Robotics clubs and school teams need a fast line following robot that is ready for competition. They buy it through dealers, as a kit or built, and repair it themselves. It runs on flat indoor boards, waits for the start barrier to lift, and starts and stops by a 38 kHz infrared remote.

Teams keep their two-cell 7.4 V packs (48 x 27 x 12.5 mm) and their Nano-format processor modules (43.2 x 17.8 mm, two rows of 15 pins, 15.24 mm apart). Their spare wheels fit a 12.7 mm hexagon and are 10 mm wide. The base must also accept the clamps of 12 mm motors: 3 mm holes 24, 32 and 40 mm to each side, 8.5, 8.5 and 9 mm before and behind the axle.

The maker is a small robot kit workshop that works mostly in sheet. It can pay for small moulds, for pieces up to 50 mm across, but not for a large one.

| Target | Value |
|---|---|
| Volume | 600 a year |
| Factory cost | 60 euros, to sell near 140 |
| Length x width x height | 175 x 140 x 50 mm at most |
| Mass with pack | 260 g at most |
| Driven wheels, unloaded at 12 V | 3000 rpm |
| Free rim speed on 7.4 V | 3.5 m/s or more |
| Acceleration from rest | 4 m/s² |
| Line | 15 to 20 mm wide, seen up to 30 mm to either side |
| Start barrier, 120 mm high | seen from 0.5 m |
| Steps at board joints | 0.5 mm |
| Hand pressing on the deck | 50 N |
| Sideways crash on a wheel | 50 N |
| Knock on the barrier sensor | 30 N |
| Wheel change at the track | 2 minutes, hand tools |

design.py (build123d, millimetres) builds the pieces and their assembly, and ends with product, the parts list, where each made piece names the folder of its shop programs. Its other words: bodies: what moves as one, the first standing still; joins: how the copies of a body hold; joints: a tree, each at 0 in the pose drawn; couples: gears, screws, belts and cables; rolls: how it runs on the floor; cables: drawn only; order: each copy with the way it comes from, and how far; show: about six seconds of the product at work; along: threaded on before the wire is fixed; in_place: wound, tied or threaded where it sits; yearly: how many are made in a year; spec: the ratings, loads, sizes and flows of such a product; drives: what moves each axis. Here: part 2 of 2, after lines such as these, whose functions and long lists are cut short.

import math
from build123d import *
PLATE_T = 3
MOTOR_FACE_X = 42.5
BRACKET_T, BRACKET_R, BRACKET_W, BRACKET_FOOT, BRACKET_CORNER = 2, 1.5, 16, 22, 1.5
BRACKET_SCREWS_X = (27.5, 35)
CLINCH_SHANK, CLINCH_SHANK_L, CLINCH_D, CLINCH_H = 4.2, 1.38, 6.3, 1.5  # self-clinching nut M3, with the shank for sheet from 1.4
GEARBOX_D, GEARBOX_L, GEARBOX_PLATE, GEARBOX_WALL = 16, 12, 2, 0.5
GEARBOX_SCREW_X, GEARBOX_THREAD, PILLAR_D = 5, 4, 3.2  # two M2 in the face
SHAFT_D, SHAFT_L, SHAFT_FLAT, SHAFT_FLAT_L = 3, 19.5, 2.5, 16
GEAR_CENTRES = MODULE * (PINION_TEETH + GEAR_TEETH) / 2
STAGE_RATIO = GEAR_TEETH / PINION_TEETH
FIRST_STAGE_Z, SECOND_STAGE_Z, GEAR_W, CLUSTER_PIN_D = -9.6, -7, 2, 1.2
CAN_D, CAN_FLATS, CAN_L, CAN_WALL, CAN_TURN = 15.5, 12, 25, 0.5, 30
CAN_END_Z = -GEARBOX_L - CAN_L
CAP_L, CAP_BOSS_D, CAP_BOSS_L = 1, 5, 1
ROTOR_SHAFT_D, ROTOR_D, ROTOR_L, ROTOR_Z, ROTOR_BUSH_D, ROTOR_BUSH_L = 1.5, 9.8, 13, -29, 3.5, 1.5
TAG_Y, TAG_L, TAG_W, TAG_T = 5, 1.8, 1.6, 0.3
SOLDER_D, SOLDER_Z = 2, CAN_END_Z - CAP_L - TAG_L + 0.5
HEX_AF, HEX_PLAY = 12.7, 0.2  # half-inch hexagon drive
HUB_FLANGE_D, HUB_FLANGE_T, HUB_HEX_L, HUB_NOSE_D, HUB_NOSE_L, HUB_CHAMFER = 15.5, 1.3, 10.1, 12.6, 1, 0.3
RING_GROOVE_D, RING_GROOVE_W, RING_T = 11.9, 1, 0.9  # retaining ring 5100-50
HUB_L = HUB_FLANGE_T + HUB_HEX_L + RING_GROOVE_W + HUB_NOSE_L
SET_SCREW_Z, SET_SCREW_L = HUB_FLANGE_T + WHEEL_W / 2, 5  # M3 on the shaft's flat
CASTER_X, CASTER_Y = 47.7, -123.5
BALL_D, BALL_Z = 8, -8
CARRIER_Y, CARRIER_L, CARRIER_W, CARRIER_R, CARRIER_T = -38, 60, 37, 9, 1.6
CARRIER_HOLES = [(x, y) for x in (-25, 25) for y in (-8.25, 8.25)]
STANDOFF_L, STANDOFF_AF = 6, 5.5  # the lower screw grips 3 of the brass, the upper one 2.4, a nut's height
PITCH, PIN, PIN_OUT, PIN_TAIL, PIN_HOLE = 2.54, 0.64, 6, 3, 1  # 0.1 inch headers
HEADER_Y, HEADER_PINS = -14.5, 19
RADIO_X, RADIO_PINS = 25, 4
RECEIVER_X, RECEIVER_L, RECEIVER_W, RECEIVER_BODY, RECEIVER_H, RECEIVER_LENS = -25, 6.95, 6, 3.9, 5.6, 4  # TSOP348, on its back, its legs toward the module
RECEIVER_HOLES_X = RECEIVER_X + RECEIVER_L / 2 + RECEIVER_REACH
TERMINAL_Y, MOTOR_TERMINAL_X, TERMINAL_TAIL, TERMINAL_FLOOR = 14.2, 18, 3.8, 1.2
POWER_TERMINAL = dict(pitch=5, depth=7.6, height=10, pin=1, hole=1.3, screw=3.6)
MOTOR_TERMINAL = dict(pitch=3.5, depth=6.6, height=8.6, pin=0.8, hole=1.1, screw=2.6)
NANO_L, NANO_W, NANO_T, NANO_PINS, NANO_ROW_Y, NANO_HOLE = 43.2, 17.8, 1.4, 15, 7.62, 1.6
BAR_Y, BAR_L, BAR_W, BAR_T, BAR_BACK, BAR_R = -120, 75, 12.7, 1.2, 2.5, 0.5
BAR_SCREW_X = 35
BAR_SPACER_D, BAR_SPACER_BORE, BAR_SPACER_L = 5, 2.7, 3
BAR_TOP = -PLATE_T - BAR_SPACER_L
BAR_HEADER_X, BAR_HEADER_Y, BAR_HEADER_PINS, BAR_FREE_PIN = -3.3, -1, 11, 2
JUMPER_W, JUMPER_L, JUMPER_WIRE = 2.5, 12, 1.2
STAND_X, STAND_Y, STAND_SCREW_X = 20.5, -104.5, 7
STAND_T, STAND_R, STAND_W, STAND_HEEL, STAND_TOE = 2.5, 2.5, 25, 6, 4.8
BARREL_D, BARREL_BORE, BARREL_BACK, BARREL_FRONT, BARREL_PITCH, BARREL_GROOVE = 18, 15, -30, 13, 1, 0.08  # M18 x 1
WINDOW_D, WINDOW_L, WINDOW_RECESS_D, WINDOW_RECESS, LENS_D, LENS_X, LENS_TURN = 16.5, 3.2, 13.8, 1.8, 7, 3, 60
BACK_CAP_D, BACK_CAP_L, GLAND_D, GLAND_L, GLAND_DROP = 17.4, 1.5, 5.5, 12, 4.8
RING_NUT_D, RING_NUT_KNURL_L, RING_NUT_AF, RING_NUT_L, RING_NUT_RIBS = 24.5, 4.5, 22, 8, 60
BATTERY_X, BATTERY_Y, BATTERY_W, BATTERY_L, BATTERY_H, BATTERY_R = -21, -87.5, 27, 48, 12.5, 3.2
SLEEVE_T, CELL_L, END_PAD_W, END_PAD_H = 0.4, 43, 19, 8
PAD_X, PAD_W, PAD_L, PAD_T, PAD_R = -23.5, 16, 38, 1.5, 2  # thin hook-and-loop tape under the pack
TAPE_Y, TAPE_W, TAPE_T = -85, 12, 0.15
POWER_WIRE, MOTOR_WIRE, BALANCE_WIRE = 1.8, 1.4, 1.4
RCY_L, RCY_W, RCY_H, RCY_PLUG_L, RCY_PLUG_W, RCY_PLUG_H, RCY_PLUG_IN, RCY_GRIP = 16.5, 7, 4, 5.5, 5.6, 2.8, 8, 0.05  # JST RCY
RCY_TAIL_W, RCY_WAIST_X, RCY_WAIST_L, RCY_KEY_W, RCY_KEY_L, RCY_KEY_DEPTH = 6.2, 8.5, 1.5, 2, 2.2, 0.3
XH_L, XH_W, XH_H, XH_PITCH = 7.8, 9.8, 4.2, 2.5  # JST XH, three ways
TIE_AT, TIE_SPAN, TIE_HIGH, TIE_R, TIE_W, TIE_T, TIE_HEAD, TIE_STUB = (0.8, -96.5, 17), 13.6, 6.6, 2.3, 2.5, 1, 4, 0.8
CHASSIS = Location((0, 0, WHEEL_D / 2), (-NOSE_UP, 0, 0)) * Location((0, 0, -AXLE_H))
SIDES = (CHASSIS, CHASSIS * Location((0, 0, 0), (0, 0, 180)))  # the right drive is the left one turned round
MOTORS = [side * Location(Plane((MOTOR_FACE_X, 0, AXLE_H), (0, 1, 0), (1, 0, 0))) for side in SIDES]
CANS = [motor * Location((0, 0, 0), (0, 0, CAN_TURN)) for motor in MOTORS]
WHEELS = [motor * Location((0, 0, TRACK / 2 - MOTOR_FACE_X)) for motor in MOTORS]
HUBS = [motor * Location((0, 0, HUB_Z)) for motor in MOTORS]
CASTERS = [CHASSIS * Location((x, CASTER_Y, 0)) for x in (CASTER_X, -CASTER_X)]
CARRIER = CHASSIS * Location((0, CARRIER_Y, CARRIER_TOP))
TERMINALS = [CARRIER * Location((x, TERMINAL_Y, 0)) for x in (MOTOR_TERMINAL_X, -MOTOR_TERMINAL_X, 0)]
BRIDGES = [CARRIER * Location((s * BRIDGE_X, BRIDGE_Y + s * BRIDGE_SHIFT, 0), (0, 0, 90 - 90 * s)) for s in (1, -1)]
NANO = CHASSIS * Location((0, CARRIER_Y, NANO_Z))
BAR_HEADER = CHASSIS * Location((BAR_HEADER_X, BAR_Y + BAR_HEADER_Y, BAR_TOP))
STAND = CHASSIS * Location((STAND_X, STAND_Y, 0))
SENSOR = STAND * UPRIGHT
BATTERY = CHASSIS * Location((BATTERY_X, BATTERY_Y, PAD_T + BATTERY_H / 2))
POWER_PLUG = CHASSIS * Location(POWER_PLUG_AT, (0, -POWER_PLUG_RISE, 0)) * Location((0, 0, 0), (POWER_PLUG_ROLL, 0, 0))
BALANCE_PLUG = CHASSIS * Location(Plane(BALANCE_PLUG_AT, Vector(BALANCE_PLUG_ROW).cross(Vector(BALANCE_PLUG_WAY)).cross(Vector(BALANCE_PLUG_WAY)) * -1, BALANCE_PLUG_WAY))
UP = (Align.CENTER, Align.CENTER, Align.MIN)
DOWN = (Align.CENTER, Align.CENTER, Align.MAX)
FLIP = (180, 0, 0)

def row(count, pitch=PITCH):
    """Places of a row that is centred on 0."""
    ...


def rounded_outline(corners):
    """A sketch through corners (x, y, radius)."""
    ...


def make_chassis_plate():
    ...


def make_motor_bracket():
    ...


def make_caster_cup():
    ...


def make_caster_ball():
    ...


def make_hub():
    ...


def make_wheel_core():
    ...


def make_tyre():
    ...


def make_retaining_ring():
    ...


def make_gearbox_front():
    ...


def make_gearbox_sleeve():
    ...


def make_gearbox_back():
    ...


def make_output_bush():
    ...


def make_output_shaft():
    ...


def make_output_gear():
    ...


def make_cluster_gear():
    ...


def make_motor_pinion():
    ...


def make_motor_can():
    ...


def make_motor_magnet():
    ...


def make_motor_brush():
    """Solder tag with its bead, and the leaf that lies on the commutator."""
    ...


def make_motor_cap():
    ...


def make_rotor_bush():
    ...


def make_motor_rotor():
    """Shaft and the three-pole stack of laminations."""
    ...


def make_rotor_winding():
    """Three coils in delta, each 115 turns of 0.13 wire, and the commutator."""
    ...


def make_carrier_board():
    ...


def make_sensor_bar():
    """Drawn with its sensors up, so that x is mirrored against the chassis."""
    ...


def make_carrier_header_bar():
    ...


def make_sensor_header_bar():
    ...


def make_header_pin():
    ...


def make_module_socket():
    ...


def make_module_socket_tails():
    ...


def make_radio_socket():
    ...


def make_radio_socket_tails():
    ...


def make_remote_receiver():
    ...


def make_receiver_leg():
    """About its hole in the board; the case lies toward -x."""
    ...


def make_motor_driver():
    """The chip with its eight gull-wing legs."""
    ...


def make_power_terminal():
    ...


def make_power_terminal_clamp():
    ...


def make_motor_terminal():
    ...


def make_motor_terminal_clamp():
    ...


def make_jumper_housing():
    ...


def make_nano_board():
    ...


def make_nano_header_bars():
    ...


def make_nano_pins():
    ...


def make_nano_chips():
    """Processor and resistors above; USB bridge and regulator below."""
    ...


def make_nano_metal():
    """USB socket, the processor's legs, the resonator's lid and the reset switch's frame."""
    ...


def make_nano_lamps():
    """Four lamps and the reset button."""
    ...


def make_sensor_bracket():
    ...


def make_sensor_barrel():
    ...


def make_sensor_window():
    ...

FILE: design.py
def make_sensor_back():
    with BuildPart() as back:
        with Locations((0, 0, BARREL_BACK)):
            Cylinder(BACK_CAP_D / 2, BACK_CAP_L, align=DOWN)
            Cylinder(BARREL_BORE / 2, 2, align=UP)
        fillet(back.edges().sort_by(Axis.Z)[0], 0.6)
        with Locations((0, -GLAND_DROP, BARREL_BACK - BACK_CAP_L)):
            Cylinder(GLAND_D / 2, GLAND_L, align=DOWN)
            Cylinder(GLAND_D / 2 + 0.4, GLAND_L / 3, align=DOWN)
        with Locations((0, -GLAND_DROP, BARREL_BACK - BACK_CAP_L - GLAND_L)):
            Cylinder(GLAND_D / 2 - 0.6, 2, align=UP, mode=Mode.SUBTRACT)
        with Locations((0, 3.5, BARREL_BACK - BACK_CAP_L)):  # the range screw
            Cylinder(1.8, 0.8, align=UP, mode=Mode.SUBTRACT)
            Box(3, 0.6, 1.3, align=UP, mode=Mode.SUBTRACT)
    return back.part


def make_sensor_circuit():
    """Board with emitter, receiver, modulator and range trimmer"""
    start, end = BARREL_BACK + 2, BARREL_FRONT - 10
    with BuildPart() as circuit:
        with Locations(Location((0, 0, 0), (0, 0, LENS_TURN))):
            with Locations((0, 0, start)):
                Box(BARREL_BORE - 0.1, 1, end - start, align=UP)
            with Locations(*[(x, 0, end) for x in row(2, 2 * LENS_X)]):
                Cylinder(2.5, 6, align=UP)
            with Locations((0, 1.2, (start + end) / 2)):
                Box(4, 1.5, 9)
            with Locations((0, 2.5, start + 4)):
                Box(4.5, 4.5, 7)
    return circuit.part


def make_ring_nut():
    with BuildPart() as nut:
        Cylinder(RING_NUT_D / 2, RING_NUT_L, align=UP)
        chamfer(nut.edges().sort_by(Axis.Z)[-1], 1)
        with BuildSketch(Plane.XY.offset(RING_NUT_KNURL_L)):
            Circle(RING_NUT_D)
            RegularPolygon(RING_NUT_AF / 2, 6, major_radius=False, mode=Mode.SUBTRACT)
        extrude(amount=RING_NUT_L, mode=Mode.SUBTRACT)
        with BuildSketch(Plane.XY.offset(1)):
            with PolarLocations(RING_NUT_D / 2, RING_NUT_RIBS, start_angle=3):
                Rectangle(0.55, 0.55, rotation=45)
        extrude(amount=RING_NUT_KNURL_L - 1, mode=Mode.SUBTRACT)
        Hole(BARREL_D / 2)
    return nut.part


# ---------------------------------------------------------------- battery, plugs and tie

def make_battery_sleeve():
    with BuildPart() as sleeve:
        with BuildSketch(Plane.XZ):
            RectangleRounded(BATTERY_W, BATTERY_H, BATTERY_R)
        extrude(amount=BATTERY_L / 2, both=True)
        fillet(sleeve.edges().group_by(Axis.Y)[0] + sleeve.edges().group_by(Axis.Y)[-1], 2.2)
        with BuildSketch(Plane.XZ):
            RectangleRounded(BATTERY_W - 2 * SLEEVE_T, BATTERY_H - 2 * SLEEVE_T, BATTERY_R - SLEEVE_T)
        extrude(amount=CELL_L / 2, both=True, mode=Mode.SUBTRACT)
        with BuildSketch(Plane.XZ):
            SlotOverall(END_PAD_W, END_PAD_H)
        extrude(amount=BATTERY_L / 2, both=True, mode=Mode.SUBTRACT)
    return sleeve.part


def make_battery_cells():
    with BuildPart() as cells:
        with BuildSketch(Plane.XZ):
            with GridLocations(1, BATTERY_H / 2 - SLEEVE_T, 1, 2):
                RectangleRounded(BATTERY_W - 2 * SLEEVE_T, BATTERY_H / 2 - SLEEVE_T, BATTERY_R - SLEEVE_T)
        extrude(amount=CELL_L / 2, both=True)
    return cells.part


def make_battery_end_pad():
    with BuildPart() as pad:
        with BuildSketch(Plane.XZ.offset(CELL_L / 2)):
            SlotOverall(END_PAD_W, END_PAD_H)
        extrude(amount=(BATTERY_L - CELL_L) / 2 - SLEEVE_T)
    return pad.part


def make_battery_pad():
    with BuildPart() as pad:
        with BuildSketch():
            RectangleRounded(PAD_W, PAD_L, PAD_R)
        extrude(amount=PAD_T)
    return pad.part


def make_lead_tape():
    """Lies across the pack's top and comes down over the balance wires."""
    top, side = BATTERY_H / 2, -BATTERY_W / 2 - BALANCE_WIRE - 0.6
    with BuildPart() as tape:
        with BuildSketch(Plane.XZ):
            for grow, mode in ((TAPE_T, Mode.ADD), (0, Mode.SUBTRACT)):
                add(rounded_outline([(BATTERY_W / 2 - BATTERY_R, top + grow, 0), (side - grow, top + grow, BATTERY_R + grow), (side - grow, 2 - top, 0), (BATTERY_W / 2 - BATTERY_R, 2 - top, 0)]), mode=mode)
        extrude(amount=TAPE_W / 2, both=True)
    return tape.part


def make_power_socket():
    """The board's half of the red connector; x runs from its mouth to its wires."""
    with BuildPart() as socket:
        with BuildSketch():
            half = [(0, RCY_W / 2), (RCY_WAIST_X, RCY_W / 2), (RCY_WAIST_X + RCY_WAIST_L, RCY_TAIL_W / 2), (RCY_L, RCY_TAIL_W / 2)]
            Polygon(*[(x, -y) for x, y in half], *reversed(half), align=None)
        extrude(amount=RCY_H / 2, both=True)
        chamfer(socket.edges().filter_by(lambda e: abs(e.center().Y) > 1 and abs(e.center().Z) > 1), 0.3)
        with Locations((RCY_PLUG_IN - 0.8, 0, 0)):  # side windows of the plug's catches
            Box(1.6, RCY_W, 1.2, mode=Mode.SUBTRACT)
        Box(RCY_PLUG_IN, RCY_PLUG_W, RCY_PLUG_H - RCY_GRIP, align=(Align.MIN, Align.CENTER, Align.CENTER), mode=Mode.SUBTRACT)
        with Locations(*[(RCY_L, y, 0) for y in row(2)]):
            Box(4, POWER_WIRE + 0.3, POWER_WIRE + 0.3, mode=Mode.SUBTRACT)
        with Locations(*[(RCY_L - 5, y, -RCY_H / 2) for y in row(2)]):  # windows of the contacts' latches
            Box(2.5, 1.2, 1, mode=Mode.SUBTRACT)
    return socket.part


def make_power_plug():
    with BuildPart() as plug:
        with Locations((-RCY_PLUG_L, 0, 0)):
            Box(RCY_PLUG_L + RCY_PLUG_IN, RCY_PLUG_W, RCY_PLUG_H, align=(Align.MIN, Align.CENTER, Align.CENTER))
            Box(1.2, RCY_W, RCY_PLUG_H + 0.6, align=(Align.MIN, Align.CENTER, Align.CENTER))  # grip
        with Locations((-RCY_KEY_L / 2, 0, RCY_PLUG_H / 2)):  # the end of its keyway
            Box(RCY_KEY_L, RCY_KEY_W, RCY_KEY_DEPTH, align=DOWN, mode=Mode.SUBTRACT)
        with Locations(*[(-0.6, y, 0) for y in row(2, RCY_PLUG_W)]):  # stops against the socket's mouth
            Box(1, RCY_W - RCY_PLUG_W, RCY_PLUG_H / 2)
        with Locations(*[(-RCY_PLUG_L, y, 0) for y in row(2)]):
            Box(4, POWER_WIRE + 0.3, POWER_WIRE + 0.3, mode=Mode.SUBTRACT)
    return plug.part


def make_balance_plug():
    with BuildPart() as plug:
        Box(XH_W - 1.4, XH_H, XH_L, align=UP)
        Box(XH_W, XH_H + 0.8, 1, align=UP)
        with Locations(*[(x, XH_H / 2, 1) for x in row(2, 2 * XH_PITCH)]):  # keys
            Box(0.8, 1.4, XH_L - 2, align=UP)
        with GridLocations(XH_PITCH, 1, 3, 1):
            Box(BALANCE_WIRE + 0.4, BALANCE_WIRE + 0.8, 2, align=UP, mode=Mode.SUBTRACT)
            with Locations((0, 0.5, XH_L)):
                Box(1, 1, 4, align=DOWN, mode=Mode.SUBTRACT)
            with Locations((0, -XH_H / 2, XH_L - 3)):
                Box(1.1, 1, 2.5, mode=Mode.SUBTRACT)
    return plug.part


def make_cable_tie():
    with BuildPart() as tie:
        with BuildSketch(Plane.XZ):
            RectangleRounded(TIE_SPAN + 2 * TIE_T, TIE_HIGH + 2 * TIE_T, TIE_R + TIE_T)
            RectangleRounded(TIE_SPAN, TIE_HIGH, TIE_R, mode=Mode.SUBTRACT)
        extrude(amount=TIE_W / 2, both=True)
        with Locations((TIE_SPAN / 2, 0, -0.5)):
            Box(TIE_HEAD - 0.6, TIE_HEAD + 0.5, TIE_HEAD, align=(Align.MIN, Align.CENTER, Align.CENTER))
        fillet(tie.faces().sort_by(Axis.X)[-1].edges(), 0.5)
        with Locations(tie.faces().sort_by(Axis.X)[-1].center()):  # the cut tail
            Box(TIE_STUB, TIE_W, TIE_T, align=(Align.MIN, Align.CENTER, Align.CENTER))
    return tie.part


# ---------------------------------------------------------------- standard fasteners

def pan_screw(d, length):
    """ISO 7045, with its cross recess."""
    head_d, head_h = {2: (4, 1.6), 3: (5.6, 2.4)}[d]
    with BuildPart() as screw:
        Cylinder(head_d / 2, head_h, align=UP)
        fillet(screw.edges().sort_by(Axis.Z)[-1], 0.55 * head_h)
        Cylinder(d / 2, length, align=DOWN)
        chamfer(screw.edges().sort_by(Axis.Z)[0], 0.12 * d)
        with BuildSketch(Plane.XZ) as blade:
            Polygon((-d / 2, head_h), (-d / 8, head_h / 3), (d / 8, head_h / 3), (d / 2, head_h), align=None)
        for turn in (0, 90):
            extrude(blade.sketch.rotate(Axis.Z, turn), amount=d / 9, both=True, mode=Mode.SUBTRACT)
    return screw.part


def hexagon_nut(d, across_flats, height):
    with BuildPart() as nut:
        Cylinder(0.59 * across_flats, height, align=UP)
        chamfer(nut.edges().filter_by(GeomType.CIRCLE), 0.08 * across_flats)
        with BuildSketch():
            RegularPolygon(across_flats / 2, 6, major_radius=False)
        extrude(amount=height, mode=Mode.INTERSECT)
        Hole(d / 2)
    return nut.part


def make_set_screw():
    with BuildPart() as screw:
        Cylinder(1.5, SET_SCREW_L, align=DOWN)
        chamfer(screw.edges().sort_by(Axis.Z)[0], 0.36)
        with BuildSketch():
            RegularPolygon(0.75, 6, major_radius=False)
        extrude(amount=-2, mode=Mode.SUBTRACT)
    return screw.part


def make_clinch_nut():
    with BuildPart() as nut:
        Cylinder(CLINCH_D / 2, CLINCH_H, align=UP)
        Cylinder(CLINCH_SHANK / 2, CLINCH_SHANK_L, align=DOWN)
        Hole(1.5)
    return nut.part


def make_bar_spacer():
    with BuildPart() as spacer:
        Cylinder(BAR_SPACER_D / 2, BAR_SPACER_L, align=UP)
        Hole(BAR_SPACER_BORE / 2)
    return spacer.part


# The jumpers use the carrier's first ten pins and its last three, and all of the bar's but the emitters' control.
RIBBON_CARRIER_X = row(HEADER_PINS)[:10]
OBSTACLE_CARRIER_X = row(HEADER_PINS)[-3:]
RIBBON_BAR_X = [x for n, x in enumerate(row(BAR_HEADER_PINS)) if n != BAR_FREE_PIN]

if __name__ == "__main__":
    motor_bracket, hub, wheel_core, tyre, retaining_ring = make_motor_bracket(), make_hub(), make_wheel_core(), make_tyre(), make_retaining_ring()
    gearbox_front, gearbox_sleeve, gearbox_back, output_bush = make_gearbox_front(), make_gearbox_sleeve(), make_gearbox_back(), make_output_bush()
    output_shaft, output_gear, cluster_gear, motor_pinion = make_output_shaft(), make_output_gear(), make_cluster_gear(), make_motor_pinion()
    motor_can, motor_magnet, motor_cap, motor_brush = make_motor_can(), make_motor_magnet(), make_motor_cap(), make_motor_brush()
    rotor_bush, motor_rotor, rotor_winding = make_rotor_bush(), make_motor_rotor(), make_rotor_winding()
    caster_cup, caster_ball, ring_nut, jumper_housing = make_caster_cup(), make_caster_ball(), make_ring_nut(), make_jumper_housing()
    module_socket, module_socket_tails = make_module_socket(), make_module_socket_tails()
    motor_terminal, motor_terminal_clamp, power_terminal_clamp = make_motor_terminal(), make_motor_terminal_clamp(), make_power_terminal_clamp()
    motor_driver, header_pin, receiver_leg, battery_end_pad = make_motor_driver(), make_header_pin(), make_receiver_leg(), make_battery_end_pad()
    set_screw, clinch_nut, bar_spacer = make_set_screw(), make_clinch_nut(), make_bar_spacer()
    m2x4, m2x10, m3x4, m3x6, m3x8 = pan_screw(2, 4), pan_screw(2, 10), pan_screw(3, 4), pan_screw(3, 6), pan_screw(3, 8)
    m2_nut, m3_nut, standoff = hexagon_nut(2, 4, 1.6), hexagon_nut(3, 5.5, 2.4), hexagon_nut(3, STANDOFF_AF, STANDOFF_L)
    assembly = Compound(children=[
        CHASSIS * Location((0, 0, -PLATE_T)) * make_chassis_plate(),  # Chassis plate-1
        *[place * caster_cup for place in CASTERS],  # Caster cup
        *[place * Location((0, 0, BALL_Z)) * caster_ball for place in CASTERS],  # Caster ball
        *[side * Location((MOTOR_FACE_X, 0, 0)) * motor_bracket for side in SIDES],  # Motor bracket
        *[side * Location((x, 0, BRACKET_T)) * clinch_nut for side in SIDES for x in BRACKET_SCREWS_X],  # Clinch nut
        *[side * Location((x, 0, -PLATE_T), FLIP) * m3x6 for side in SIDES for x in BRACKET_SCREWS_X],  # Drive screw
        *[place * Location((x, 0, BRACKET_T)) * m2x4 for place in MOTORS for x in row(2, 2 * GEARBOX_SCREW_X)],  # Motor screw
        *[place * gearbox_front for place in MOTORS],  # Gearbox front
        *[place * gearbox_sleeve for place in MOTORS],  # Gearbox sleeve
        *[place * gearbox_back for place in MOTORS],  # Gearbox back
        *[place * output_bush for place in MOTORS],  # Output bush
        *[place * output_shaft for place in MOTORS],  # Output shaft
        *[place * output_gear for place in MOTORS],  # Output gear
        *[place * Location((0, GEAR_CENTRES, 0)) * cluster_gear for place in MOTORS],  # Cluster gear
        *[place * motor_pinion for place in MOTORS],  # Motor pinion
        *[place * motor_can for place in CANS],  # Motor can
        *[place * motor_cap for place in CANS],  # Motor cap
        *[place * motor_rotor for place in CANS],  # Motor rotor
        *[place * rotor_winding for place in CANS],  # Rotor winding
        *[place * Location((0, 0, 0), (0, 0, turn)) * motor_magnet for place in CANS for turn in (0, 180)],  # Motor magnet
        *[place * Location((0, 0, 0), (0, 0, turn)) * motor_brush for place in CANS for turn in (0, 180)],  # Motor brush
        *[place * Location((0, 0, z)) * rotor_bush for place in CANS for z in (ROTOR_BUSH_L - CAN_WALL - GEARBOX_L, CAN_END_Z + CAP_L)],  # Rotor bush
        *[place * hub for place in HUBS],  # Hub
        *[place * Location((0, SHAFT_FLAT - SHAFT_D / 2 + SET_SCREW_L, SET_SCREW_Z), (-90, 0, 0)) * set_screw for place in HUBS],  # Set screw
        *[place * wheel_core for place in WHEELS],  # Wheel core
        *[place * tyre for place in WHEELS],  # Tyre
        *[place * Location((0, 0, HUB_FLANGE_T + HUB_HEX_L + RING_GROOVE_W - RING_T)) * retaining_ring for place in HUBS],  # Retaining ring
        *[CHASSIS * Location((x, CARRIER_Y + y, 0)) * standoff for x, y in CARRIER_HOLES],  # Standoff
        *[CHASSIS * Location((x, CARRIER_Y + y, -PLATE_T), FLIP) * m3x6 for x, y in CARRIER_HOLES],  # Standoff screw
        *[CARRIER * Location((x, y, 0)) * m3x4 for x, y in CARRIER_HOLES],  # Board screw
        CARRIER * Location((0, 0, -CARRIER_T)) * make_carrier_board(),  # Carrier board-1
        *[place * motor_driver for place in BRIDGES],  # Motor driver
        *[place * motor_terminal for place in TERMINALS[:2]],  # Motor terminal
        *[place * Location((x, 0, 0)) * motor_terminal_clamp for place in TERMINALS[:2] for x in row(2, MOTOR_TERMINAL["pitch"])],  # Motor terminal clamp
        TERMINALS[2] * make_power_terminal(),  # Power terminal-1
        *[TERMINALS[2] * Location((x, 0, 0)) * power_terminal_clamp for x in row(2, POWER_TERMINAL["pitch"])],  # Power terminal clamp
        *[CARRIER * Location((0, y, 0)) * module_socket for y in (NANO_ROW_Y, -NANO_ROW_Y)],  # Module socket
        *[CARRIER * Location((0, y, 0)) * module_socket_tails for y in (NANO_ROW_Y, -NANO_ROW_Y)],  # Module socket tails
        CARRIER * Location((RADIO_X, 0, 0), (0, 0, 90)) * make_radio_socket(),  # Radio socket-1
        CARRIER * Location((RADIO_X, 0, 0), (0, 0, 90)) * make_radio_socket_tails(),  # Radio socket tails-1
        CARRIER * Location((RECEIVER_X, 0, 0)) * make_remote_receiver(),  # Remote receiver-1
        *[CARRIER * Location((RECEIVER_HOLES_X, y, 0)) * receiver_leg for y in row(3)],  # Receiver leg
        CARRIER * Location((0, HEADER_Y, 0)) * make_carrier_header_bar(),  # Carrier header bar-1
        *[CARRIER * Location((x, HEADER_Y, 0)) * header_pin for x in row(HEADER_PINS)],  # Header pin
        NANO * make_nano_board(),  # Nano board-1
        NANO * make_nano_header_bars(),  # Nano header bars-1
        NANO * make_nano_pins(),  # Nano pins-1
        NANO * make_nano_chips(),  # Nano chips-1
        NANO * make_nano_metal(),  # Nano metal parts-1
        NANO * make_nano_lamps(),  # Nano lamps-1
        CHASSIS * Location((0, BAR_Y, BAR_TOP), (0, 180, 0)) * make_sensor_bar(),  # Sensor bar-1
        BAR_HEADER * make_sensor_header_bar(),  # Sensor header bar-1
        *[BAR_HEADER * Location((x, 0, 0)) * header_pin for x in row(BAR_HEADER_PINS)],  # Header pin
        *[CHASSIS * Location((x, BAR_Y, BAR_TOP)) * bar_spacer for x in row(2, 2 * BAR_SCREW_X)],  # Bar spacer
        *[CHASSIS * Location((x, BAR_Y, BAR_TOP - BAR_T), FLIP) * m2x10 for x in row(2, 2 * BAR_SCREW_X)],  # Bar screw
        *[CHASSIS * Location((x, BAR_Y, 0)) * m2_nut for x in row(2, 2 * BAR_SCREW_X)],  # Bar nut
        *[CARRIER * Location((x, HEADER_Y, PITCH)) * jumper_housing for x in RIBBON_CARRIER_X + OBSTACLE_CARRIER_X],  # Jumper housing
        *[BAR_HEADER * Location((x, 0, PITCH)) * jumper_housing for x in RIBBON_BAR_X],  # Jumper housing
        STAND * make_sensor_bracket(),  # Sensor bracket-1
        *[STAND * Location((x, 0, -PLATE_T), FLIP) * m3x8 for x in row(2, 2 * STAND_SCREW_X)],  # Bracket screw
        *[STAND * Location((x, 0, STAND_T)) * m3_nut for x in row(2, 2 * STAND_SCREW_X)],  # Bracket nut
        SENSOR * make_sensor_barrel(),  # Sensor barrel-1
        SENSOR * make_sensor_window(),  # Sensor window-1
        SENSOR * make_sensor_back(),  # Sensor back-1
        SENSOR * make_sensor_circuit(),  # Sensor circuit-1
        SENSOR * Location((0, 0, 0), FLIP) * ring_nut,  # Ring nut-1
        SENSOR * Location((0, 0, STAND_T)) * ring_nut,  # Ring nut-2
        CHASSIS * Location((PAD_X, BATTERY_Y, 0)) * make_battery_pad(),  # Battery pad-1
        BATTERY * make_battery_sleeve(),  # Battery sleeve-1
        BATTERY * make_battery_cells(),  # Battery cells-1
        *[BATTERY * Location((0, 0, 0), (0, 0, turn)) * battery_end_pad for turn in (0, 180)],  # Battery end pad
        BATTERY * Location((0, TAPE_Y - BATTERY_Y, 0)) * make_lead_tape(),  # Lead tape-1
        POWER_PLUG * make_power_socket(),  # Power socket-1
        POWER_PLUG * make_power_plug(),  # Power plug-1
        BALANCE_PLUG * make_balance_plug(),  # Balance plug-1
        CHASSIS * Location(TIE_AT) * make_cable_tie(),  # Cable tie-1
    ])


def at(place, x=0, y=0, z=0):
    """A point of that place, in the product's frame."""
    return list((place * Location((x, y, z))).position)


def way(place, x, y, z):
    """A direction of that place, in the product's frame."""
    return list((Vector(at(place, x, y, z)) - place.position).normalized())


def copies(name, *numbers):
    return [f"{name}-{n}" for n in numbers]


def end(place, point, direction):
    return ["frame", at(place, *point), way(place, *direction)]


def lead(d, colour, first, between, last):
    """A wire between two ends, through points on the chassis."""
    points = [Vector(first[1]), *(Vector(at(CHASSIS, *p)) for p in between), Vector(last[1])]
    middle = [["frame", list(b), list(((b - a).normalized() + (c - b).normalized()).normalized())] for a, b, c in zip(points, points[1:], points[2:])]
    return {"d": d, "finish": f"{colour} plastic", "through": [first, *middle, last]}


def terminal_end(place, size, pole):
    return end(place, (row(2, size["pitch"])[pole], 0.5, TERMINAL_FLOOR + 0.3 + size["screw"] / 2), (0, -1, 0))


def tag_end(can, side, direction):
    return ["frame", at(can, 0, side * TAG_Y, SOLDER_Z), way(CHASSIS, *direction)]


# The ribbon's way: x of its first and last wire, y, z and heading. It arches forward, is folded once, and passes three times through the tie.
RIBBON_COLOURS = ["#9a9a9c", "#ececf0", "#f08a3c", "#ecdc28", "#109a70", "#2460c0", "#8a68c8", "#9a9a9c", "#ececf0", "#202022"]
RIBBON_WAY = [(-19, 3.5, -57, 27.3, (0.65, -0.75, 0)), (-8, 9.5, -65, 21, (0.4, -0.6, -0.7)), (-2.5, 9.5, -77, 13.5, (0, -1, 0)), (-4.6, 6.2, -96.5, 14.6, (0, -1, 0)),
              (-5, 5.8, -105.5, 9.5, (0, -1, 0)), (-5, 5.8, -109.5, 13.5, (0, 0, 1)), (-5, 5.8, -105.5, 17.5, (0, 1, 0)), (-4.6, 6.2, -96.5, 17, (0, 1, 0)),
              (-2, 10.5, -78, 17, (0, 1, 0)), (-2, 11, -74, 21, (0, 0, 1)), (-2, 11, -78, 25, (0, -1, 0)), (-4.6, 6.2, -96.5, 19.4, (0, -1, 0)), (-10, 5.8, -112, 18.8, (-0.15, -1, -0.2))]
ribbon = [{"d": JUMPER_WIRE, "finish": f"{colour} plastic", "through": [
    end(CARRIER, (RIBBON_CARRIER_X[n], HEADER_Y, PITCH + JUMPER_L - 1), (0, 0, 1)),
    *[end(CHASSIS, (first + (last - first) * n / 9, y, z), heading) for first, last, y, z, heading in RIBBON_WAY],
    end(BAR_HEADER, (RIBBON_BAR_X[n], 0, PITCH + JUMPER_L - 1), (0, 0, -1))]} for n, colour in enumerate(RIBBON_COLOURS)]

obstacle_wires = [{"d": JUMPER_WIRE, "finish": f"{colour} plastic", "through": [
    end(SENSOR, (across, -GLAND_DROP, BARREL_BACK - BACK_CAP_L - GLAND_L + 1), (0, 0, -1)),
    end(CHASSIS, (STAND_X + 1.3 * across, -61.5, 15.5), (0, 0, 1)), end(CHASSIS, (x, -61.5, 23), (0, 0, 1)), end(CHASSIS, (x, -57, 27.5), (0, 1, 0)),
    end(CARRIER, (x, HEADER_Y, PITCH + JUMPER_L - 1), (0, 0, -1))]} for x, across, colour in zip(OBSTACLE_CARRIER_X, row(3, JUMPER_WIRE), ("#2a6fd0", "#7a4a34", "#202022"))]
motor_wires = [
    lead(MOTOR_WIRE, "white", tag_end(CANS[0], 1, (-0.2, -1, -0.3)), [(4, -8.5, 13.5), (9.5, -11.5, 12), (14.5, -13.5, 11), (16.2, -18, 10.4)], terminal_end(TERMINALS[0], MOTOR_TERMINAL, 0)),
    lead(MOTOR_WIRE, "black", tag_end(CANS[0], -1, (-0.4, -1, -0.4)), [(2.2, -4, 4.5), (6, -9.5, 5), (13, -11, 7), (18, -13.5, 9.3), (19.7, -18, 10.4)], terminal_end(TERMINALS[0], MOTOR_TERMINAL, 1)),
    lead(MOTOR_WIRE, "black", tag_end(CANS[1], 1, (0.4, -1, 0.1)), [(-1.8, -4, 15), (-3.5, -9.5, 11), (-9.5, -11.5, 9), (-14.5, -13.5, 9.8), (-16.2, -18, 10.4)], terminal_end(TERMINALS[1], MOTOR_TERMINAL, 1)),
    lead(MOTOR_WIRE, "white", tag_end(CANS[1], -1, (0.1, -1, 0.2)), [(-5.5, -8.5, 9.5), (-12, -10.8, 12.5), (-18, -13.5, 11.8), (-19.7, -18, 10.5)], terminal_end(TERMINALS[1], MOTOR_TERMINAL, 0))]
power_wires = [
    lead(POWER_WIRE, "black", end(BATTERY, (6, BATTERY_L / 2, 1.5), (-0.8, 0.6, 0.1)), [(-24, -58.8, 11), (-35, -49, 9.5), (-41, -34, 8), (-41, -19, 10), (-37, -10, 15.5)], end(POWER_PLUG, (1 - RCY_PLUG_L, PITCH / 2, 0), (1, 0, 0))),
    lead(POWER_WIRE, "red", end(BATTERY, (6, BATTERY_L / 2, -2), (-0.8, 0.6, 0)), [(-25, -58.5, 5.5), (-36, -49, 5), (-41, -34, 5), (-39.5, -19.5, 7.5), (-35.5, -11.5, 14)], end(POWER_PLUG, (1 - RCY_PLUG_L, -PITCH / 2, 0), (1, 0, 0))),
    lead(POWER_WIRE, "black", end(POWER_PLUG, (RCY_L - 1, PITCH / 2, 0), (1, 0, 0)), [(1, -7, 28.5), (11, -8, 25), (15.5, -9.5, 18.5), (11, -11.5, 14), (4.5, -14, 12), (2.5, -19, 11)], terminal_end(TERMINALS[2], POWER_TERMINAL, 1)),
    lead(POWER_WIRE, "red", end(POWER_PLUG, (RCY_L - 1, -PITCH / 2, 0), (1, 0, 0)), [(1, -9, 26.8), (8.5, -9.8, 24.8), (11.5, -10.5, 19.5), (7, -11.5, 15.5), (0, -13.5, 13), (-2.5, -19, 11)], terminal_end(TERMINALS[2], POWER_TERMINAL, 0))]
BALANCE_X = BATTERY_X - BATTERY_W / 2 - BALANCE_WIRE / 2 - 0.2
balance_wires = [lead(BALANCE_WIRE, colour, end(BATTERY, (-1, BATTERY_L / 2, z - PAD_T - BATTERY_H / 2), (-0.8, 0.6, 0)),
                      [(-28, -60.8, z), (-33.5, -63, z), (BALANCE_X - 0.4, -69, z), (BALANCE_X, -77, z), (BALANCE_X, -85, z), (BALANCE_X, -93, z)], end(BALANCE_PLUG, (x, 0, 1), (0, 0, 1)))
                 for x, z, colour in zip(row(3, XH_PITCH), (6.5, 8.8, 11), ("red", "#2a4fa0", "black"))]

ABOVE, BELOW, AHEAD, BEHIND = way(CHASSIS, 0, 0, 1), way(CHASSIS, 0, 0, -1), way(SENSOR, 0, 0, 1), way(SENSOR, 0, 0, -1)
GEARMOTOR = "spur gear motor 16 mm, 8.6:1 gearbox, 12 V, 3000 rpm, 3.2 A stalled, D shaft 3 x 19.5"
NANO_MODULE = "Arduino Nano module, ATmega328P, 5 V, with pin headers"
OBSTACLE_SENSOR = "infrared obstacle sensor E18-D80NK, M18 x 1, 5 V, 25 mA, 800 mm"
PACK = "lithium polymer pack 2S, 7.4 V, 500 mAh, 25 C, with power and balance leads"
HEADER_STRIP = "pin header, one row, 2.54 mm pitch, straight"
CARRIER_PINS, BAR_PINS = copies("Header pin", *range(1, HEADER_PINS + 1)), copies("Header pin", *range(HEADER_PINS + 1, HEADER_PINS + BAR_HEADER_PINS + 1))
PLUGGED_PINS = [*CARRIER_PINS[:len(RIBBON_CARRIER_X)], *CARRIER_PINS[-len(OBSTACLE_CARRIER_X):], *BAR_PINS[:BAR_FREE_PIN], *BAR_PINS[BAR_FREE_PIN + 1:]]
MOTOR_PARTS = ["Gearbox front", "Gearbox sleeve", "Gearbox back", "Output bush", "Output shaft", "Output gear", "Cluster gear", "Motor pinion", "Motor can", "Motor cap", "Motor rotor", "Rotor winding"]
MOTOR_PAIRS = ["Motor magnet", "Motor brush", "Rotor bush"]
DRIVES = [(1, "left", [1, 0, 0], [-1, 0, 0]), (2, "right", [-1, 0, 0], [1, 0, 0])]  # copy, side, outward, inward


def part(unit, material, finish, grams, **more):
    return {"bought": unit, "material": material, "finish": finish, "grams": grams, **more}


def thread(male, d, pitch, start, stop):
    return {"male": male, "d": d, "pitch": pitch, "from": start, "to": stop}


def drive_steps(n, side, outward, inward):
    pair = (2 * n - 1, 2 * n)
    return [{"group": f"{side} wheel", "steps": [{"put": [f"Wheel core-{n}"]}, {"put": [f"Tyre-{n}"], "from": outward, "travel": 12}]},
            {"group": f"{side} drive", "steps": [
                {"put": [f"Motor bracket-{n}"]},
                {"put": copies("Clinch nut", *pair), "from": ABOVE, "travel": 20},
                {"put": [f"{name}-{n}" for name in MOTOR_PARTS] + [c for name in MOTOR_PAIRS for c in copies(name, *pair)], "from": inward, "travel": 45},
                {"put": copies("Motor screw", *pair), "from": outward, "travel": 22},
                {"put": [f"Hub-{n}"], "from": outward, "travel": 20},
                {"put": [f"Set screw-{n}"], "from": ABOVE, "travel": 10},
                {"put": [f"@{side} wheel"], "from": outward, "travel": 20},
                {"put": [f"Retaining ring-{n}"], "from": outward, "travel": 8}]},
            {"put": [f"@{side} drive"], "from": ABOVE, "travel": 50},
            {"put": copies("Drive screw", *pair), "from": BELOW, "travel": 12}]


product = {
    "name": "Cita fast line follower",
    "yearly": 600,
    "pieces": {
        "Chassis plate": {"folder": "chassis_plate", "material": "acrylic", "finish": "#0a8cf0 plastic"},
        "Motor bracket": {"folder": "motor_bracket", "material": "mild steel S235", "finish": "black paint"},
        "Hub": {"folder": "hub", "material": "aluminium 6061-T6", "finish": "aluminium", "threads": [thread(False, 3, 0.5, [0, HEX_AF / 2, SET_SCREW_Z], [0, SHAFT_D / 2, SET_SCREW_Z])]},
        "Wheel core": {"folder": "wheel_core", "material": "PP", "finish": "black plastic"},
        "Tyre": {"folder": "tyre", "material": "TPE", "finish": "#96cf3c rubber"},  # 30 Shore A
        "Caster cup": {"folder": "caster_cup", "material": "PP", "finish": "#dde4f2 plastic"},
        "Sensor bracket": {"folder": "sensor_bracket", "material": "acrylic", "finish": "clear"},
        "Carrier board": {"folder": "carrier_board", "material": "FR4", "finish": "#c01820 plastic"},
        "Sensor bar": {"folder": "sensor_bar", "material": "FR4", "finish": "#8c1420 plastic"},
        "Battery pad": {"folder": "battery_pad", "material": "foam", "finish": "dark grey foam"},
        "Caster ball": part("plastic ball 8 mm", "acetal (POM)", "#eceef2 plastic", 0.38),
        "Gearbox front": part(GEARMOTOR, "zinc", "zinc steel", 3.2, threads=[thread(False, 2, 0.4, [x, 0, 0], [x, 0, -GEARBOX_THREAD]) for x in row(2, 2 * GEARBOX_SCREW_X)]),
        "Gearbox sleeve": part(GEARMOTOR, "stainless steel 304", "stainless steel", 1.5),
        "Gearbox back": part(GEARMOTOR, "zinc", "#5c6068 paint", 2.4),
        "Output bush": part(GEARMOTOR, "sintered bronze", "bronze", 0.5),
        "Output shaft": part(GEARMOTOR, "hardened shaft steel", "steel", 1.4),
        "Output gear": part(GEARMOTOR, "brass C360", "brass", 0.43),
        "Cluster gear": part(GEARMOTOR, "hardened shaft steel", "steel", 0.5),
        "Motor pinion": part(GEARMOTOR, "brass C360", "brass", 0.04),
        "Motor can": part(GEARMOTOR, "galvanised steel DX51D", "zinc steel", 5),
        "Motor cap": part(GEARMOTOR, "PA6", "dark grey plastic", 0.4),
        "Motor rotor": part(GEARMOTOR, "electrical steel M400-50A", "steel", 4.2),
        "Rotor winding": part(GEARMOTOR, "copper", "copper", 2),
        "Motor magnet": part(GEARMOTOR, "ferrite", "dark grey paint", 1.6),
        "Motor brush": part(GEARMOTOR, "phosphor bronze", "brass", 0.05),
        "Rotor bush": part(GEARMOTOR, "sintered bronze", "bronze", 0.08),
        "Retaining ring": part("shaft circlip 5100-50, 1/2 inch, groove 11.9 x 1", "spring steel", "blackened spring steel", 0.45, flexible=True),
        "Motor driver": part("H-bridge driver chip DRV8251A, HSOP-8, 4.5 to 48 V, 4.1 A peak", "epoxy", "#26262a plastic", 0.07),
        "Motor terminal": part("terminal block, 2 poles, pcb 3.5 mm, 8 A", "pa66", "#3f9a62 plastic", 0.3),
        "Motor terminal clamp": part("terminal block, 2 poles, pcb 3.5 mm, 8 A", "brass, tinned", "tin", 0.3),
        "Power terminal": part("terminal block, 2 poles, pcb 5 mm, 10 A", "pa66", "#3f9a62 plastic", 0.5),
        "Power terminal clamp": part("terminal block, 2 poles, pcb 5 mm, 10 A", "brass, tinned", "tin", 0.6),
        "Module socket": part("female header connector, 15 ways, 2.54 mm pitch", "pbt, glass-filled", "black plastic", 0.6),
        "Module socket tails": part("female header connector, 15 ways, 2.54 mm pitch", "phosphor bronze", "tin", 0.15),
        "Radio socket": part("female header connector, 4 ways, 2.54 mm pitch", "pbt, glass-filled", "black plastic", 0.16),
        "Radio socket tails": part("female header connector, 4 ways, 2.54 mm pitch", "phosphor bronze", "tin", 0.04),
        "Remote receiver": part("infrared remote receiver TSOP34838, 38 kHz, 5 V", "epoxy", "black plastic", 0.3),
        "Receiver leg": part("infrared remote receiver TSOP34838, 38 kHz, 5 V", "copper", "tin", 0.01),
        "Carrier header bar": part(HEADER_STRIP, "pbt, glass-filled", "#2f9c94 plastic", 0.37),
        "Sensor header bar": part(HEADER_STRIP, "pbt, glass-filled", "black plastic", 0.22),
        "Header pin": part(HEADER_STRIP, "brass, tinned", "tin", 0.04),
        "Nano board": part(NANO_MODULE, "FR4", "#1d4a70 plastic", 2.2),
        "Nano header bars": part(NANO_MODULE, "pbt, glass-filled", "black plastic", 0.7),
        "Nano pins": part(NANO_MODULE, "brass, tinned", "tin", 1.6),
        "Nano chips": part(NANO_MODULE, "epoxy", "#26262a plastic", 0.4),
        "Nano metal parts": part(NANO_MODULE, "brass, nickel-plated", "nickel", 1.1),
        "Nano lamps": part(NANO_MODULE, "epoxy", "#eee9da plastic", 0.02),
        "Jumper housing": part("jumper wire plug, female, 1 way, 2.54 mm pitch", "PA6", "black plastic", 0.12),
        "Sensor barrel": part(OBSTACLE_SENSOR, "ABS", "#f2a00e plastic", 3.4, threads=[thread(True, BARREL_D, BARREL_PITCH, [0, 0, BARREL_BACK], [0, 0, BARREL_FRONT])]),
        "Sensor window": part(OBSTACLE_SENSOR, "PC", "#3a1830 plastic", 0.8),
        "Sensor back": part(OBSTACLE_SENSOR, "ABS", "black plastic", 1.1),
        "Sensor circuit": part(OBSTACLE_SENSOR, "FR4", "green plastic", 3.5),
        "Ring nut": part("knurled ring nut M18 x 1, plastic", "ABS", "black plastic", 1.6, threads=[thread(False, BARREL_D, BARREL_PITCH, [0, 0, 0], [0, 0, RING_NUT_L])]),
        "Battery sleeve": part(PACK, "PVC", "#1673cf plastic", 1.5),
        "Battery cells": part(PACK, "lithium polymer", "aluminium", 27),
        "Battery end pad": part(PACK, "glass fibre tape", "#8c96a4 plastic", 0.3),
        "Lead tape": part("clear adhesive tape 12 mm", "PET", "clear", 0.07, flexible=True),
        "Power socket": part("cable socket JST RCY, 2 ways", "pa66", "#c8202c plastic", 0.45),
        "Power plug": part("cable plug JST RCY, 2 ways", "pa66", "#c8202c plastic", 0.3),
        "Balance plug": part("cable plug JST XH, 3 ways", "pa66", "white plastic", 0.3),
        "Cable tie": part("cable tie 2.5 x 100, nylon, 80 N", "pa66", "natural white nylon", 0.15, flexible=True),
        "Standoff": part("hexagon standoff M3 x 6, female-female, 5.5 across flats, brass, blackened", "brass C360", "#2c322a paint", 0.95, threads=[thread(False, 3, 0.5, [0, 0, 0], [0, 0, STANDOFF_L])]),
        "Bar spacer": part("round spacer M2.5 x 3, bore 2.7, outside 5, nylon", "pa6", "black plastic", 0.05),
        "Clinch nut": part("self-clinching nut S-M3-2, steel, shank 1.38 mm", "hardened shaft steel", "blackened steel", 0.36, threads=[thread(False, 3, 0.5, [0, 0, -CLINCH_SHANK_L], [0, 0, CLINCH_H])]),
        # Each screw carries a dry nylon locking patch, as liquid locker crazes acrylic; they are listed by their plain standards
        "Set screw": {"bought": "ISO4026 M3x5"},
        "Motor screw": {"bought": "ISO7045 M2x4"},
        "Drive screw": {"bought": "ISO7045 M3x6"},
        "Standoff screw": {"bought": "ISO7045 M3x6"},
        "Board screw": {"bought": "ISO7045 M3x4"},
        "Bracket screw": {"bought": "ISO7045 M3x8"},
        "Bracket nut": {"bought": "ISO4032 M3"},
        "Bar screw": {"bought": "ISO7045 M2x10"},
        "Bar nut": {"bought": "ISO4032 M2"},
    },
    "bodies": {
        "frame": ["Chassis plate-1"],
        **{f"{side} wheel": [f"{name}-{n}" for name in ("Output shaft", "Output gear", "Hub", "Set screw", "Wheel core", "Tyre", "Retaining ring")] for n, side, *_ in DRIVES},
        **{f"{side} cluster": [f"Cluster gear-{n}"] for n, side, *_ in DRIVES},
        **{f"{side} rotor": [f"{name}-{n}" for name in ("Motor rotor", "Rotor winding", "Motor pinion")] for n, side, *_ in DRIVES},
        **{f"{side} ball": [f"Caster ball-{n}"] for n, side, *_ in DRIVES},
    },
    "joins": [
        *[[f"Caster cup-{n}", "Chassis plate-1", "snap"] for n in (1, 2)],
        *[[f"Caster ball-{n}", f"Caster cup-{n}", "snap"] for n in (1, 2)],
        *[[f"Tyre-{n}", f"Wheel core-{n}", "overmould"] for n in (1, 2)],
        *[[f"Clinch nut-{n}", f"Motor bracket-{(n + 1) // 2}", "press"] for n in (1, 2, 3, 4)],
        *[[c, "Carrier board-1", "solder"] for c in (*copies("Motor terminal clamp", 1, 2, 3, 4), *copies("Power terminal clamp", 1, 2), *copies("Module socket tails", 1, 2),
                                                     *copies("Motor driver", 1, 2), "Radio socket tails-1", *copies("Receiver leg", 1, 2, 3), *CARRIER_PINS)],
        *[[c, "Sensor bar-1", "solder"] for c in BAR_PINS],
        *[[c, "Nano board-1", "solder"] for c in ("Nano pins-1", "Nano chips-1", "Nano metal parts-1", "Nano lamps-1")],
        ["Power plug-1", "Power socket-1", "press"],
        *[["Nano pins-1", c, "press"] for c in copies("Module socket", 1, 2)],
        *[[f"Jumper housing-{n}", pin, "press"] for n, pin in enumerate(PLUGGED_PINS, 1)],
        ["Battery pad-1", "Chassis plate-1", "glue"], ["Battery sleeve-1", "Battery pad-1", "glue"], ["Lead tape-1", "Battery sleeve-1", "glue"],  # the tapes' own adhesive
    ],
    "joints": [
        *[{"name": f"{side} wheel", "type": "hinge", "on": "frame", "moves": f"{side} wheel", "at": at(MOTORS[n - 1]), "axis": [1, 0, 0]} for n, side, *_ in DRIVES],
        *[{"name": f"{side} cluster", "type": "hinge", "on": "frame", "moves": f"{side} cluster", "at": at(MOTORS[n - 1], 0, GEAR_CENTRES, SECOND_STAGE_Z), "axis": [1, 0, 0]} for n, side, *_ in DRIVES],
        *[{"name": f"{side} rotor", "type": "hinge", "on": "frame", "moves": f"{side} rotor", "at": at(MOTORS[n - 1], 0, 0, -GEARBOX_L), "axis": [1, 0, 0]} for n, side, *_ in DRIVES],
        *[{"name": f"{side} caster", "type": "ball", "on": "frame", "moves": f"{side} ball", "at": at(CASTERS[n - 1], 0, 0, BALL_Z), "axis": [1, 0, 0]} for n, side, *_ in DRIVES],
    ],
    "couples": [
        *[{"follows": f"{side} cluster", "drive": f"{side} wheel", "ratio": -STAGE_RATIO, "between": [f"Cluster gear-{n}", f"Output gear-{n}"]} for n, side, *_ in DRIVES],
        *[{"follows": f"{side} rotor", "drive": f"{side} cluster", "ratio": -STAGE_RATIO, "between": [f"Motor pinion-{n}", f"Cluster gear-{n}"]} for n, side, *_ in DRIVES],
    ],
    # Ratings at the motors' 12 V (3000 rpm, 6.4 m/s). On the 7.4 V pack they give 0.05 N m stalled and 1850 rpm, 4 m/s.
    "drives": [{"joint": f"{side} wheel", "by": [f"Motor can-{n}", f"Motor rotor-{n}"], "rated": 0.02, "peak": 0.09, "speed": 18000, "brake": False} for n, side, *_ in DRIVES],
    "rolls": {"along": [0, -1, 0], "wheels": [pair for n, side, *_ in DRIVES for pair in ([f"{side} wheel", f"Tyre-{n}"], [f"{side} caster.turn", f"Caster ball-{n}"])]},
    # Rails:   VBAT  7.4 V from the pack (12.5 A), through the red plug (3 A) and the power wires to terminal J1 and the slow 3 A fuse F1; pulling the plug cuts everything.
    #                The board starts on 7 to 35 V. A reversal on a nearly empty pack pulls VBAT to 5.5 V; the bridges work down to 4.5 V.
    #          +5V   from step-down converter U3, 1 A, in regulation down to 5.5 V; it feeds the module (25 mA), the bar (95 mA), the obstacle sensor (25 mA), the receiver and the radio socket.
    # Pack:    a racing pack, charged through its balance plug and guarded by the carrier: under 6.45 V U3 stops, the green lamp goes out and the bridges sleep, which leaves 20 uA.
    # Motors:  left from bridge U1 (D4, D5) by terminal J2, right from bridge U2 (D6, D7) by terminal J3, each on a white and a black wire; stalled, 1.7 A on the pack and 3.2 A at 12 V.
    #          A bridge passes a brief peak of up to 4 A and then holds 1.4 A, twice what the tyre grips with; it reports a jammed wheel on D9 (left) or D10 (right).
    # Sensors: the bar's ground, supply and eight outputs by the ribbon to J4.1 to J4.10 (A0 to A7); the obstacle sensor by three wires to J4.17 to J4.19 (D2, pulled up in the module).
    # Stop:    the remote's receiver U4 on D12; the program then brakes both bridges. Their inputs are pulled down, so a reset by the module's button or its watchdog switches them off too.
    "cables": [*power_wires, *balance_wires, *motor_wires, *ribbon, *obstacle_wires],
    "order": [
        {"put": ["Chassis plate-1"]},
        *[step for n, side, *_ in DRIVES for step in (
            {"group": f"{side} caster", "steps": [{"put": [f"Caster cup-{n}"]}, {"put": [f"Caster ball-{n}"], "from": BELOW, "travel": 12}]},
            {"put": [f"@{side} caster"], "from": BELOW, "travel": 15})],
        {"group": "line sensor", "steps": [{"put": ["Sensor bar-1"]}, {"put": ["Sensor header bar-1", *BAR_PINS], "from": ABOVE, "travel": 8}]},
        {"put": copies("Bar spacer", 1, 2), "from": BELOW, "travel": 12},
        {"put": ["@line sensor"], "from": BELOW, "travel": 18},
        {"put": copies("Bar screw", 1, 2), "from": BELOW, "travel": 15},
        {"put": copies("Bar nut", 1, 2), "from": ABOVE, "travel": 8},
        *[{"put": copies("Jumper housing", *range(first, 24, 2)), "from": ABOVE, "travel": 14} for first in (14, 15)],
        {"put": ["Sensor bracket-1"], "from": ABOVE, "travel": 15},
        {"put": copies("Bracket screw", 1, 2), "from": BELOW, "travel": 15},
        {"put": copies("Bracket nut", 1, 2), "path": [[4 * v for v in ABOVE], [0, 12, 0]]},
        {"group": "obstacle sensor", "steps": [{"put": ["Sensor barrel-1", "Sensor window-1", "Sensor back-1", "Sensor circuit-1"]}, {"put": ["Ring nut-1"], "from": AHEAD, "travel": 30}]},
        {"put": ["@obstacle sensor"], "from": BEHIND, "travel": 24},
        {"put": ["Ring nut-2"], "from": AHEAD, "travel": 20},
        {"put": copies("Standoff", 1, 2, 3, 4), "from": ABOVE, "travel": 12},
        {"put": copies("Standoff screw", 1, 2, 3, 4), "from": BELOW, "travel": 12},
        {"group": "controller", "steps": [
            {"put": ["Carrier board-1"]},
            *[{"put": unit, "from": ABOVE, "travel": 15} for unit in (
                ["Motor driver-1"], ["Motor driver-2"],
                ["Remote receiver-1", *copies("Receiver leg", 1, 2, 3)], ["Carrier header bar-1", *CARRIER_PINS], ["Radio socket-1", "Radio socket tails-1"],
                ["Module socket-1", "Module socket tails-1"], ["Module socket-2", "Module socket tails-2"], ["Motor terminal-1", *copies("Motor terminal clamp", 1, 2)],
                ["Motor terminal-2", *copies("Motor terminal clamp", 3, 4)], ["Power terminal-1", *copies("Power terminal clamp", 1, 2)])]]},
        {"put": ["@controller"], "from": ABOVE, "travel": 30},
        {"put": copies("Board screw", 1, 2, 3, 4), "from": ABOVE, "travel": 16},
        {"put": ["Nano board-1", "Nano header bars-1", "Nano pins-1", "Nano chips-1", "Nano metal parts-1", "Nano lamps-1"], "from": ABOVE, "travel": 20},
        *[step for drive in DRIVES for step in drive_steps(*drive)],
        {"put": ["Battery pad-1"], "from": ABOVE, "travel": 30},
        {"put": ["Battery sleeve-1", "Battery cells-1", *copies("Battery end pad", 1, 2)], "from": ABOVE, "travel": 35},
        # The pack comes with its two plugs on their leads; they are put in place after it
        {"put": ["Balance plug-1"], "from": ABOVE, "travel": 25},
        {"put": ["Lead tape-1"], "from": ABOVE, "travel": 20},
        *[{"put": copies("Jumper housing", *range(first, 14, 2)), "from": ABOVE, "travel": 14} for first in (1, 2)],
        {"put": ["Cable tie-1"], "in_place": "tied"},
        {"put": ["Power plug-1"], "from": ABOVE, "travel": 20},
        {"put": ["Power socket-1"], "from": way(POWER_PLUG, 1, 0, 0), "travel": 10},
    ],
    "show": [{"move": {"roll": 130}, "seconds": 2}, {"move": {"roll": 390}, "seconds": 2, "steady": True}, {"move": {"roll": 0}, "seconds": 2}],
    "spec": {"grams": 235, "volts": 7.4,
             "loads": [{"on": "Chassis plate-1", "newtons": 50, "way": BELOW, "at": at(CHASSIS, 0, CASTER_Y / 2 + 4, 0)},  # a hand on the deck
                       {"on": "Hub-1", "newtons": 50, "way": [-1, 0, 0], "at": at(HUBS[0], 0, 0, HUB_L)},  # a sideways crash
                       {"on": "Sensor window-1", "newtons": 30, "way": BEHIND, "at": at(SENSOR, 0, 0, BARREL_FRONT + WINDOW_L)}]},  # a knock on the sensor
}
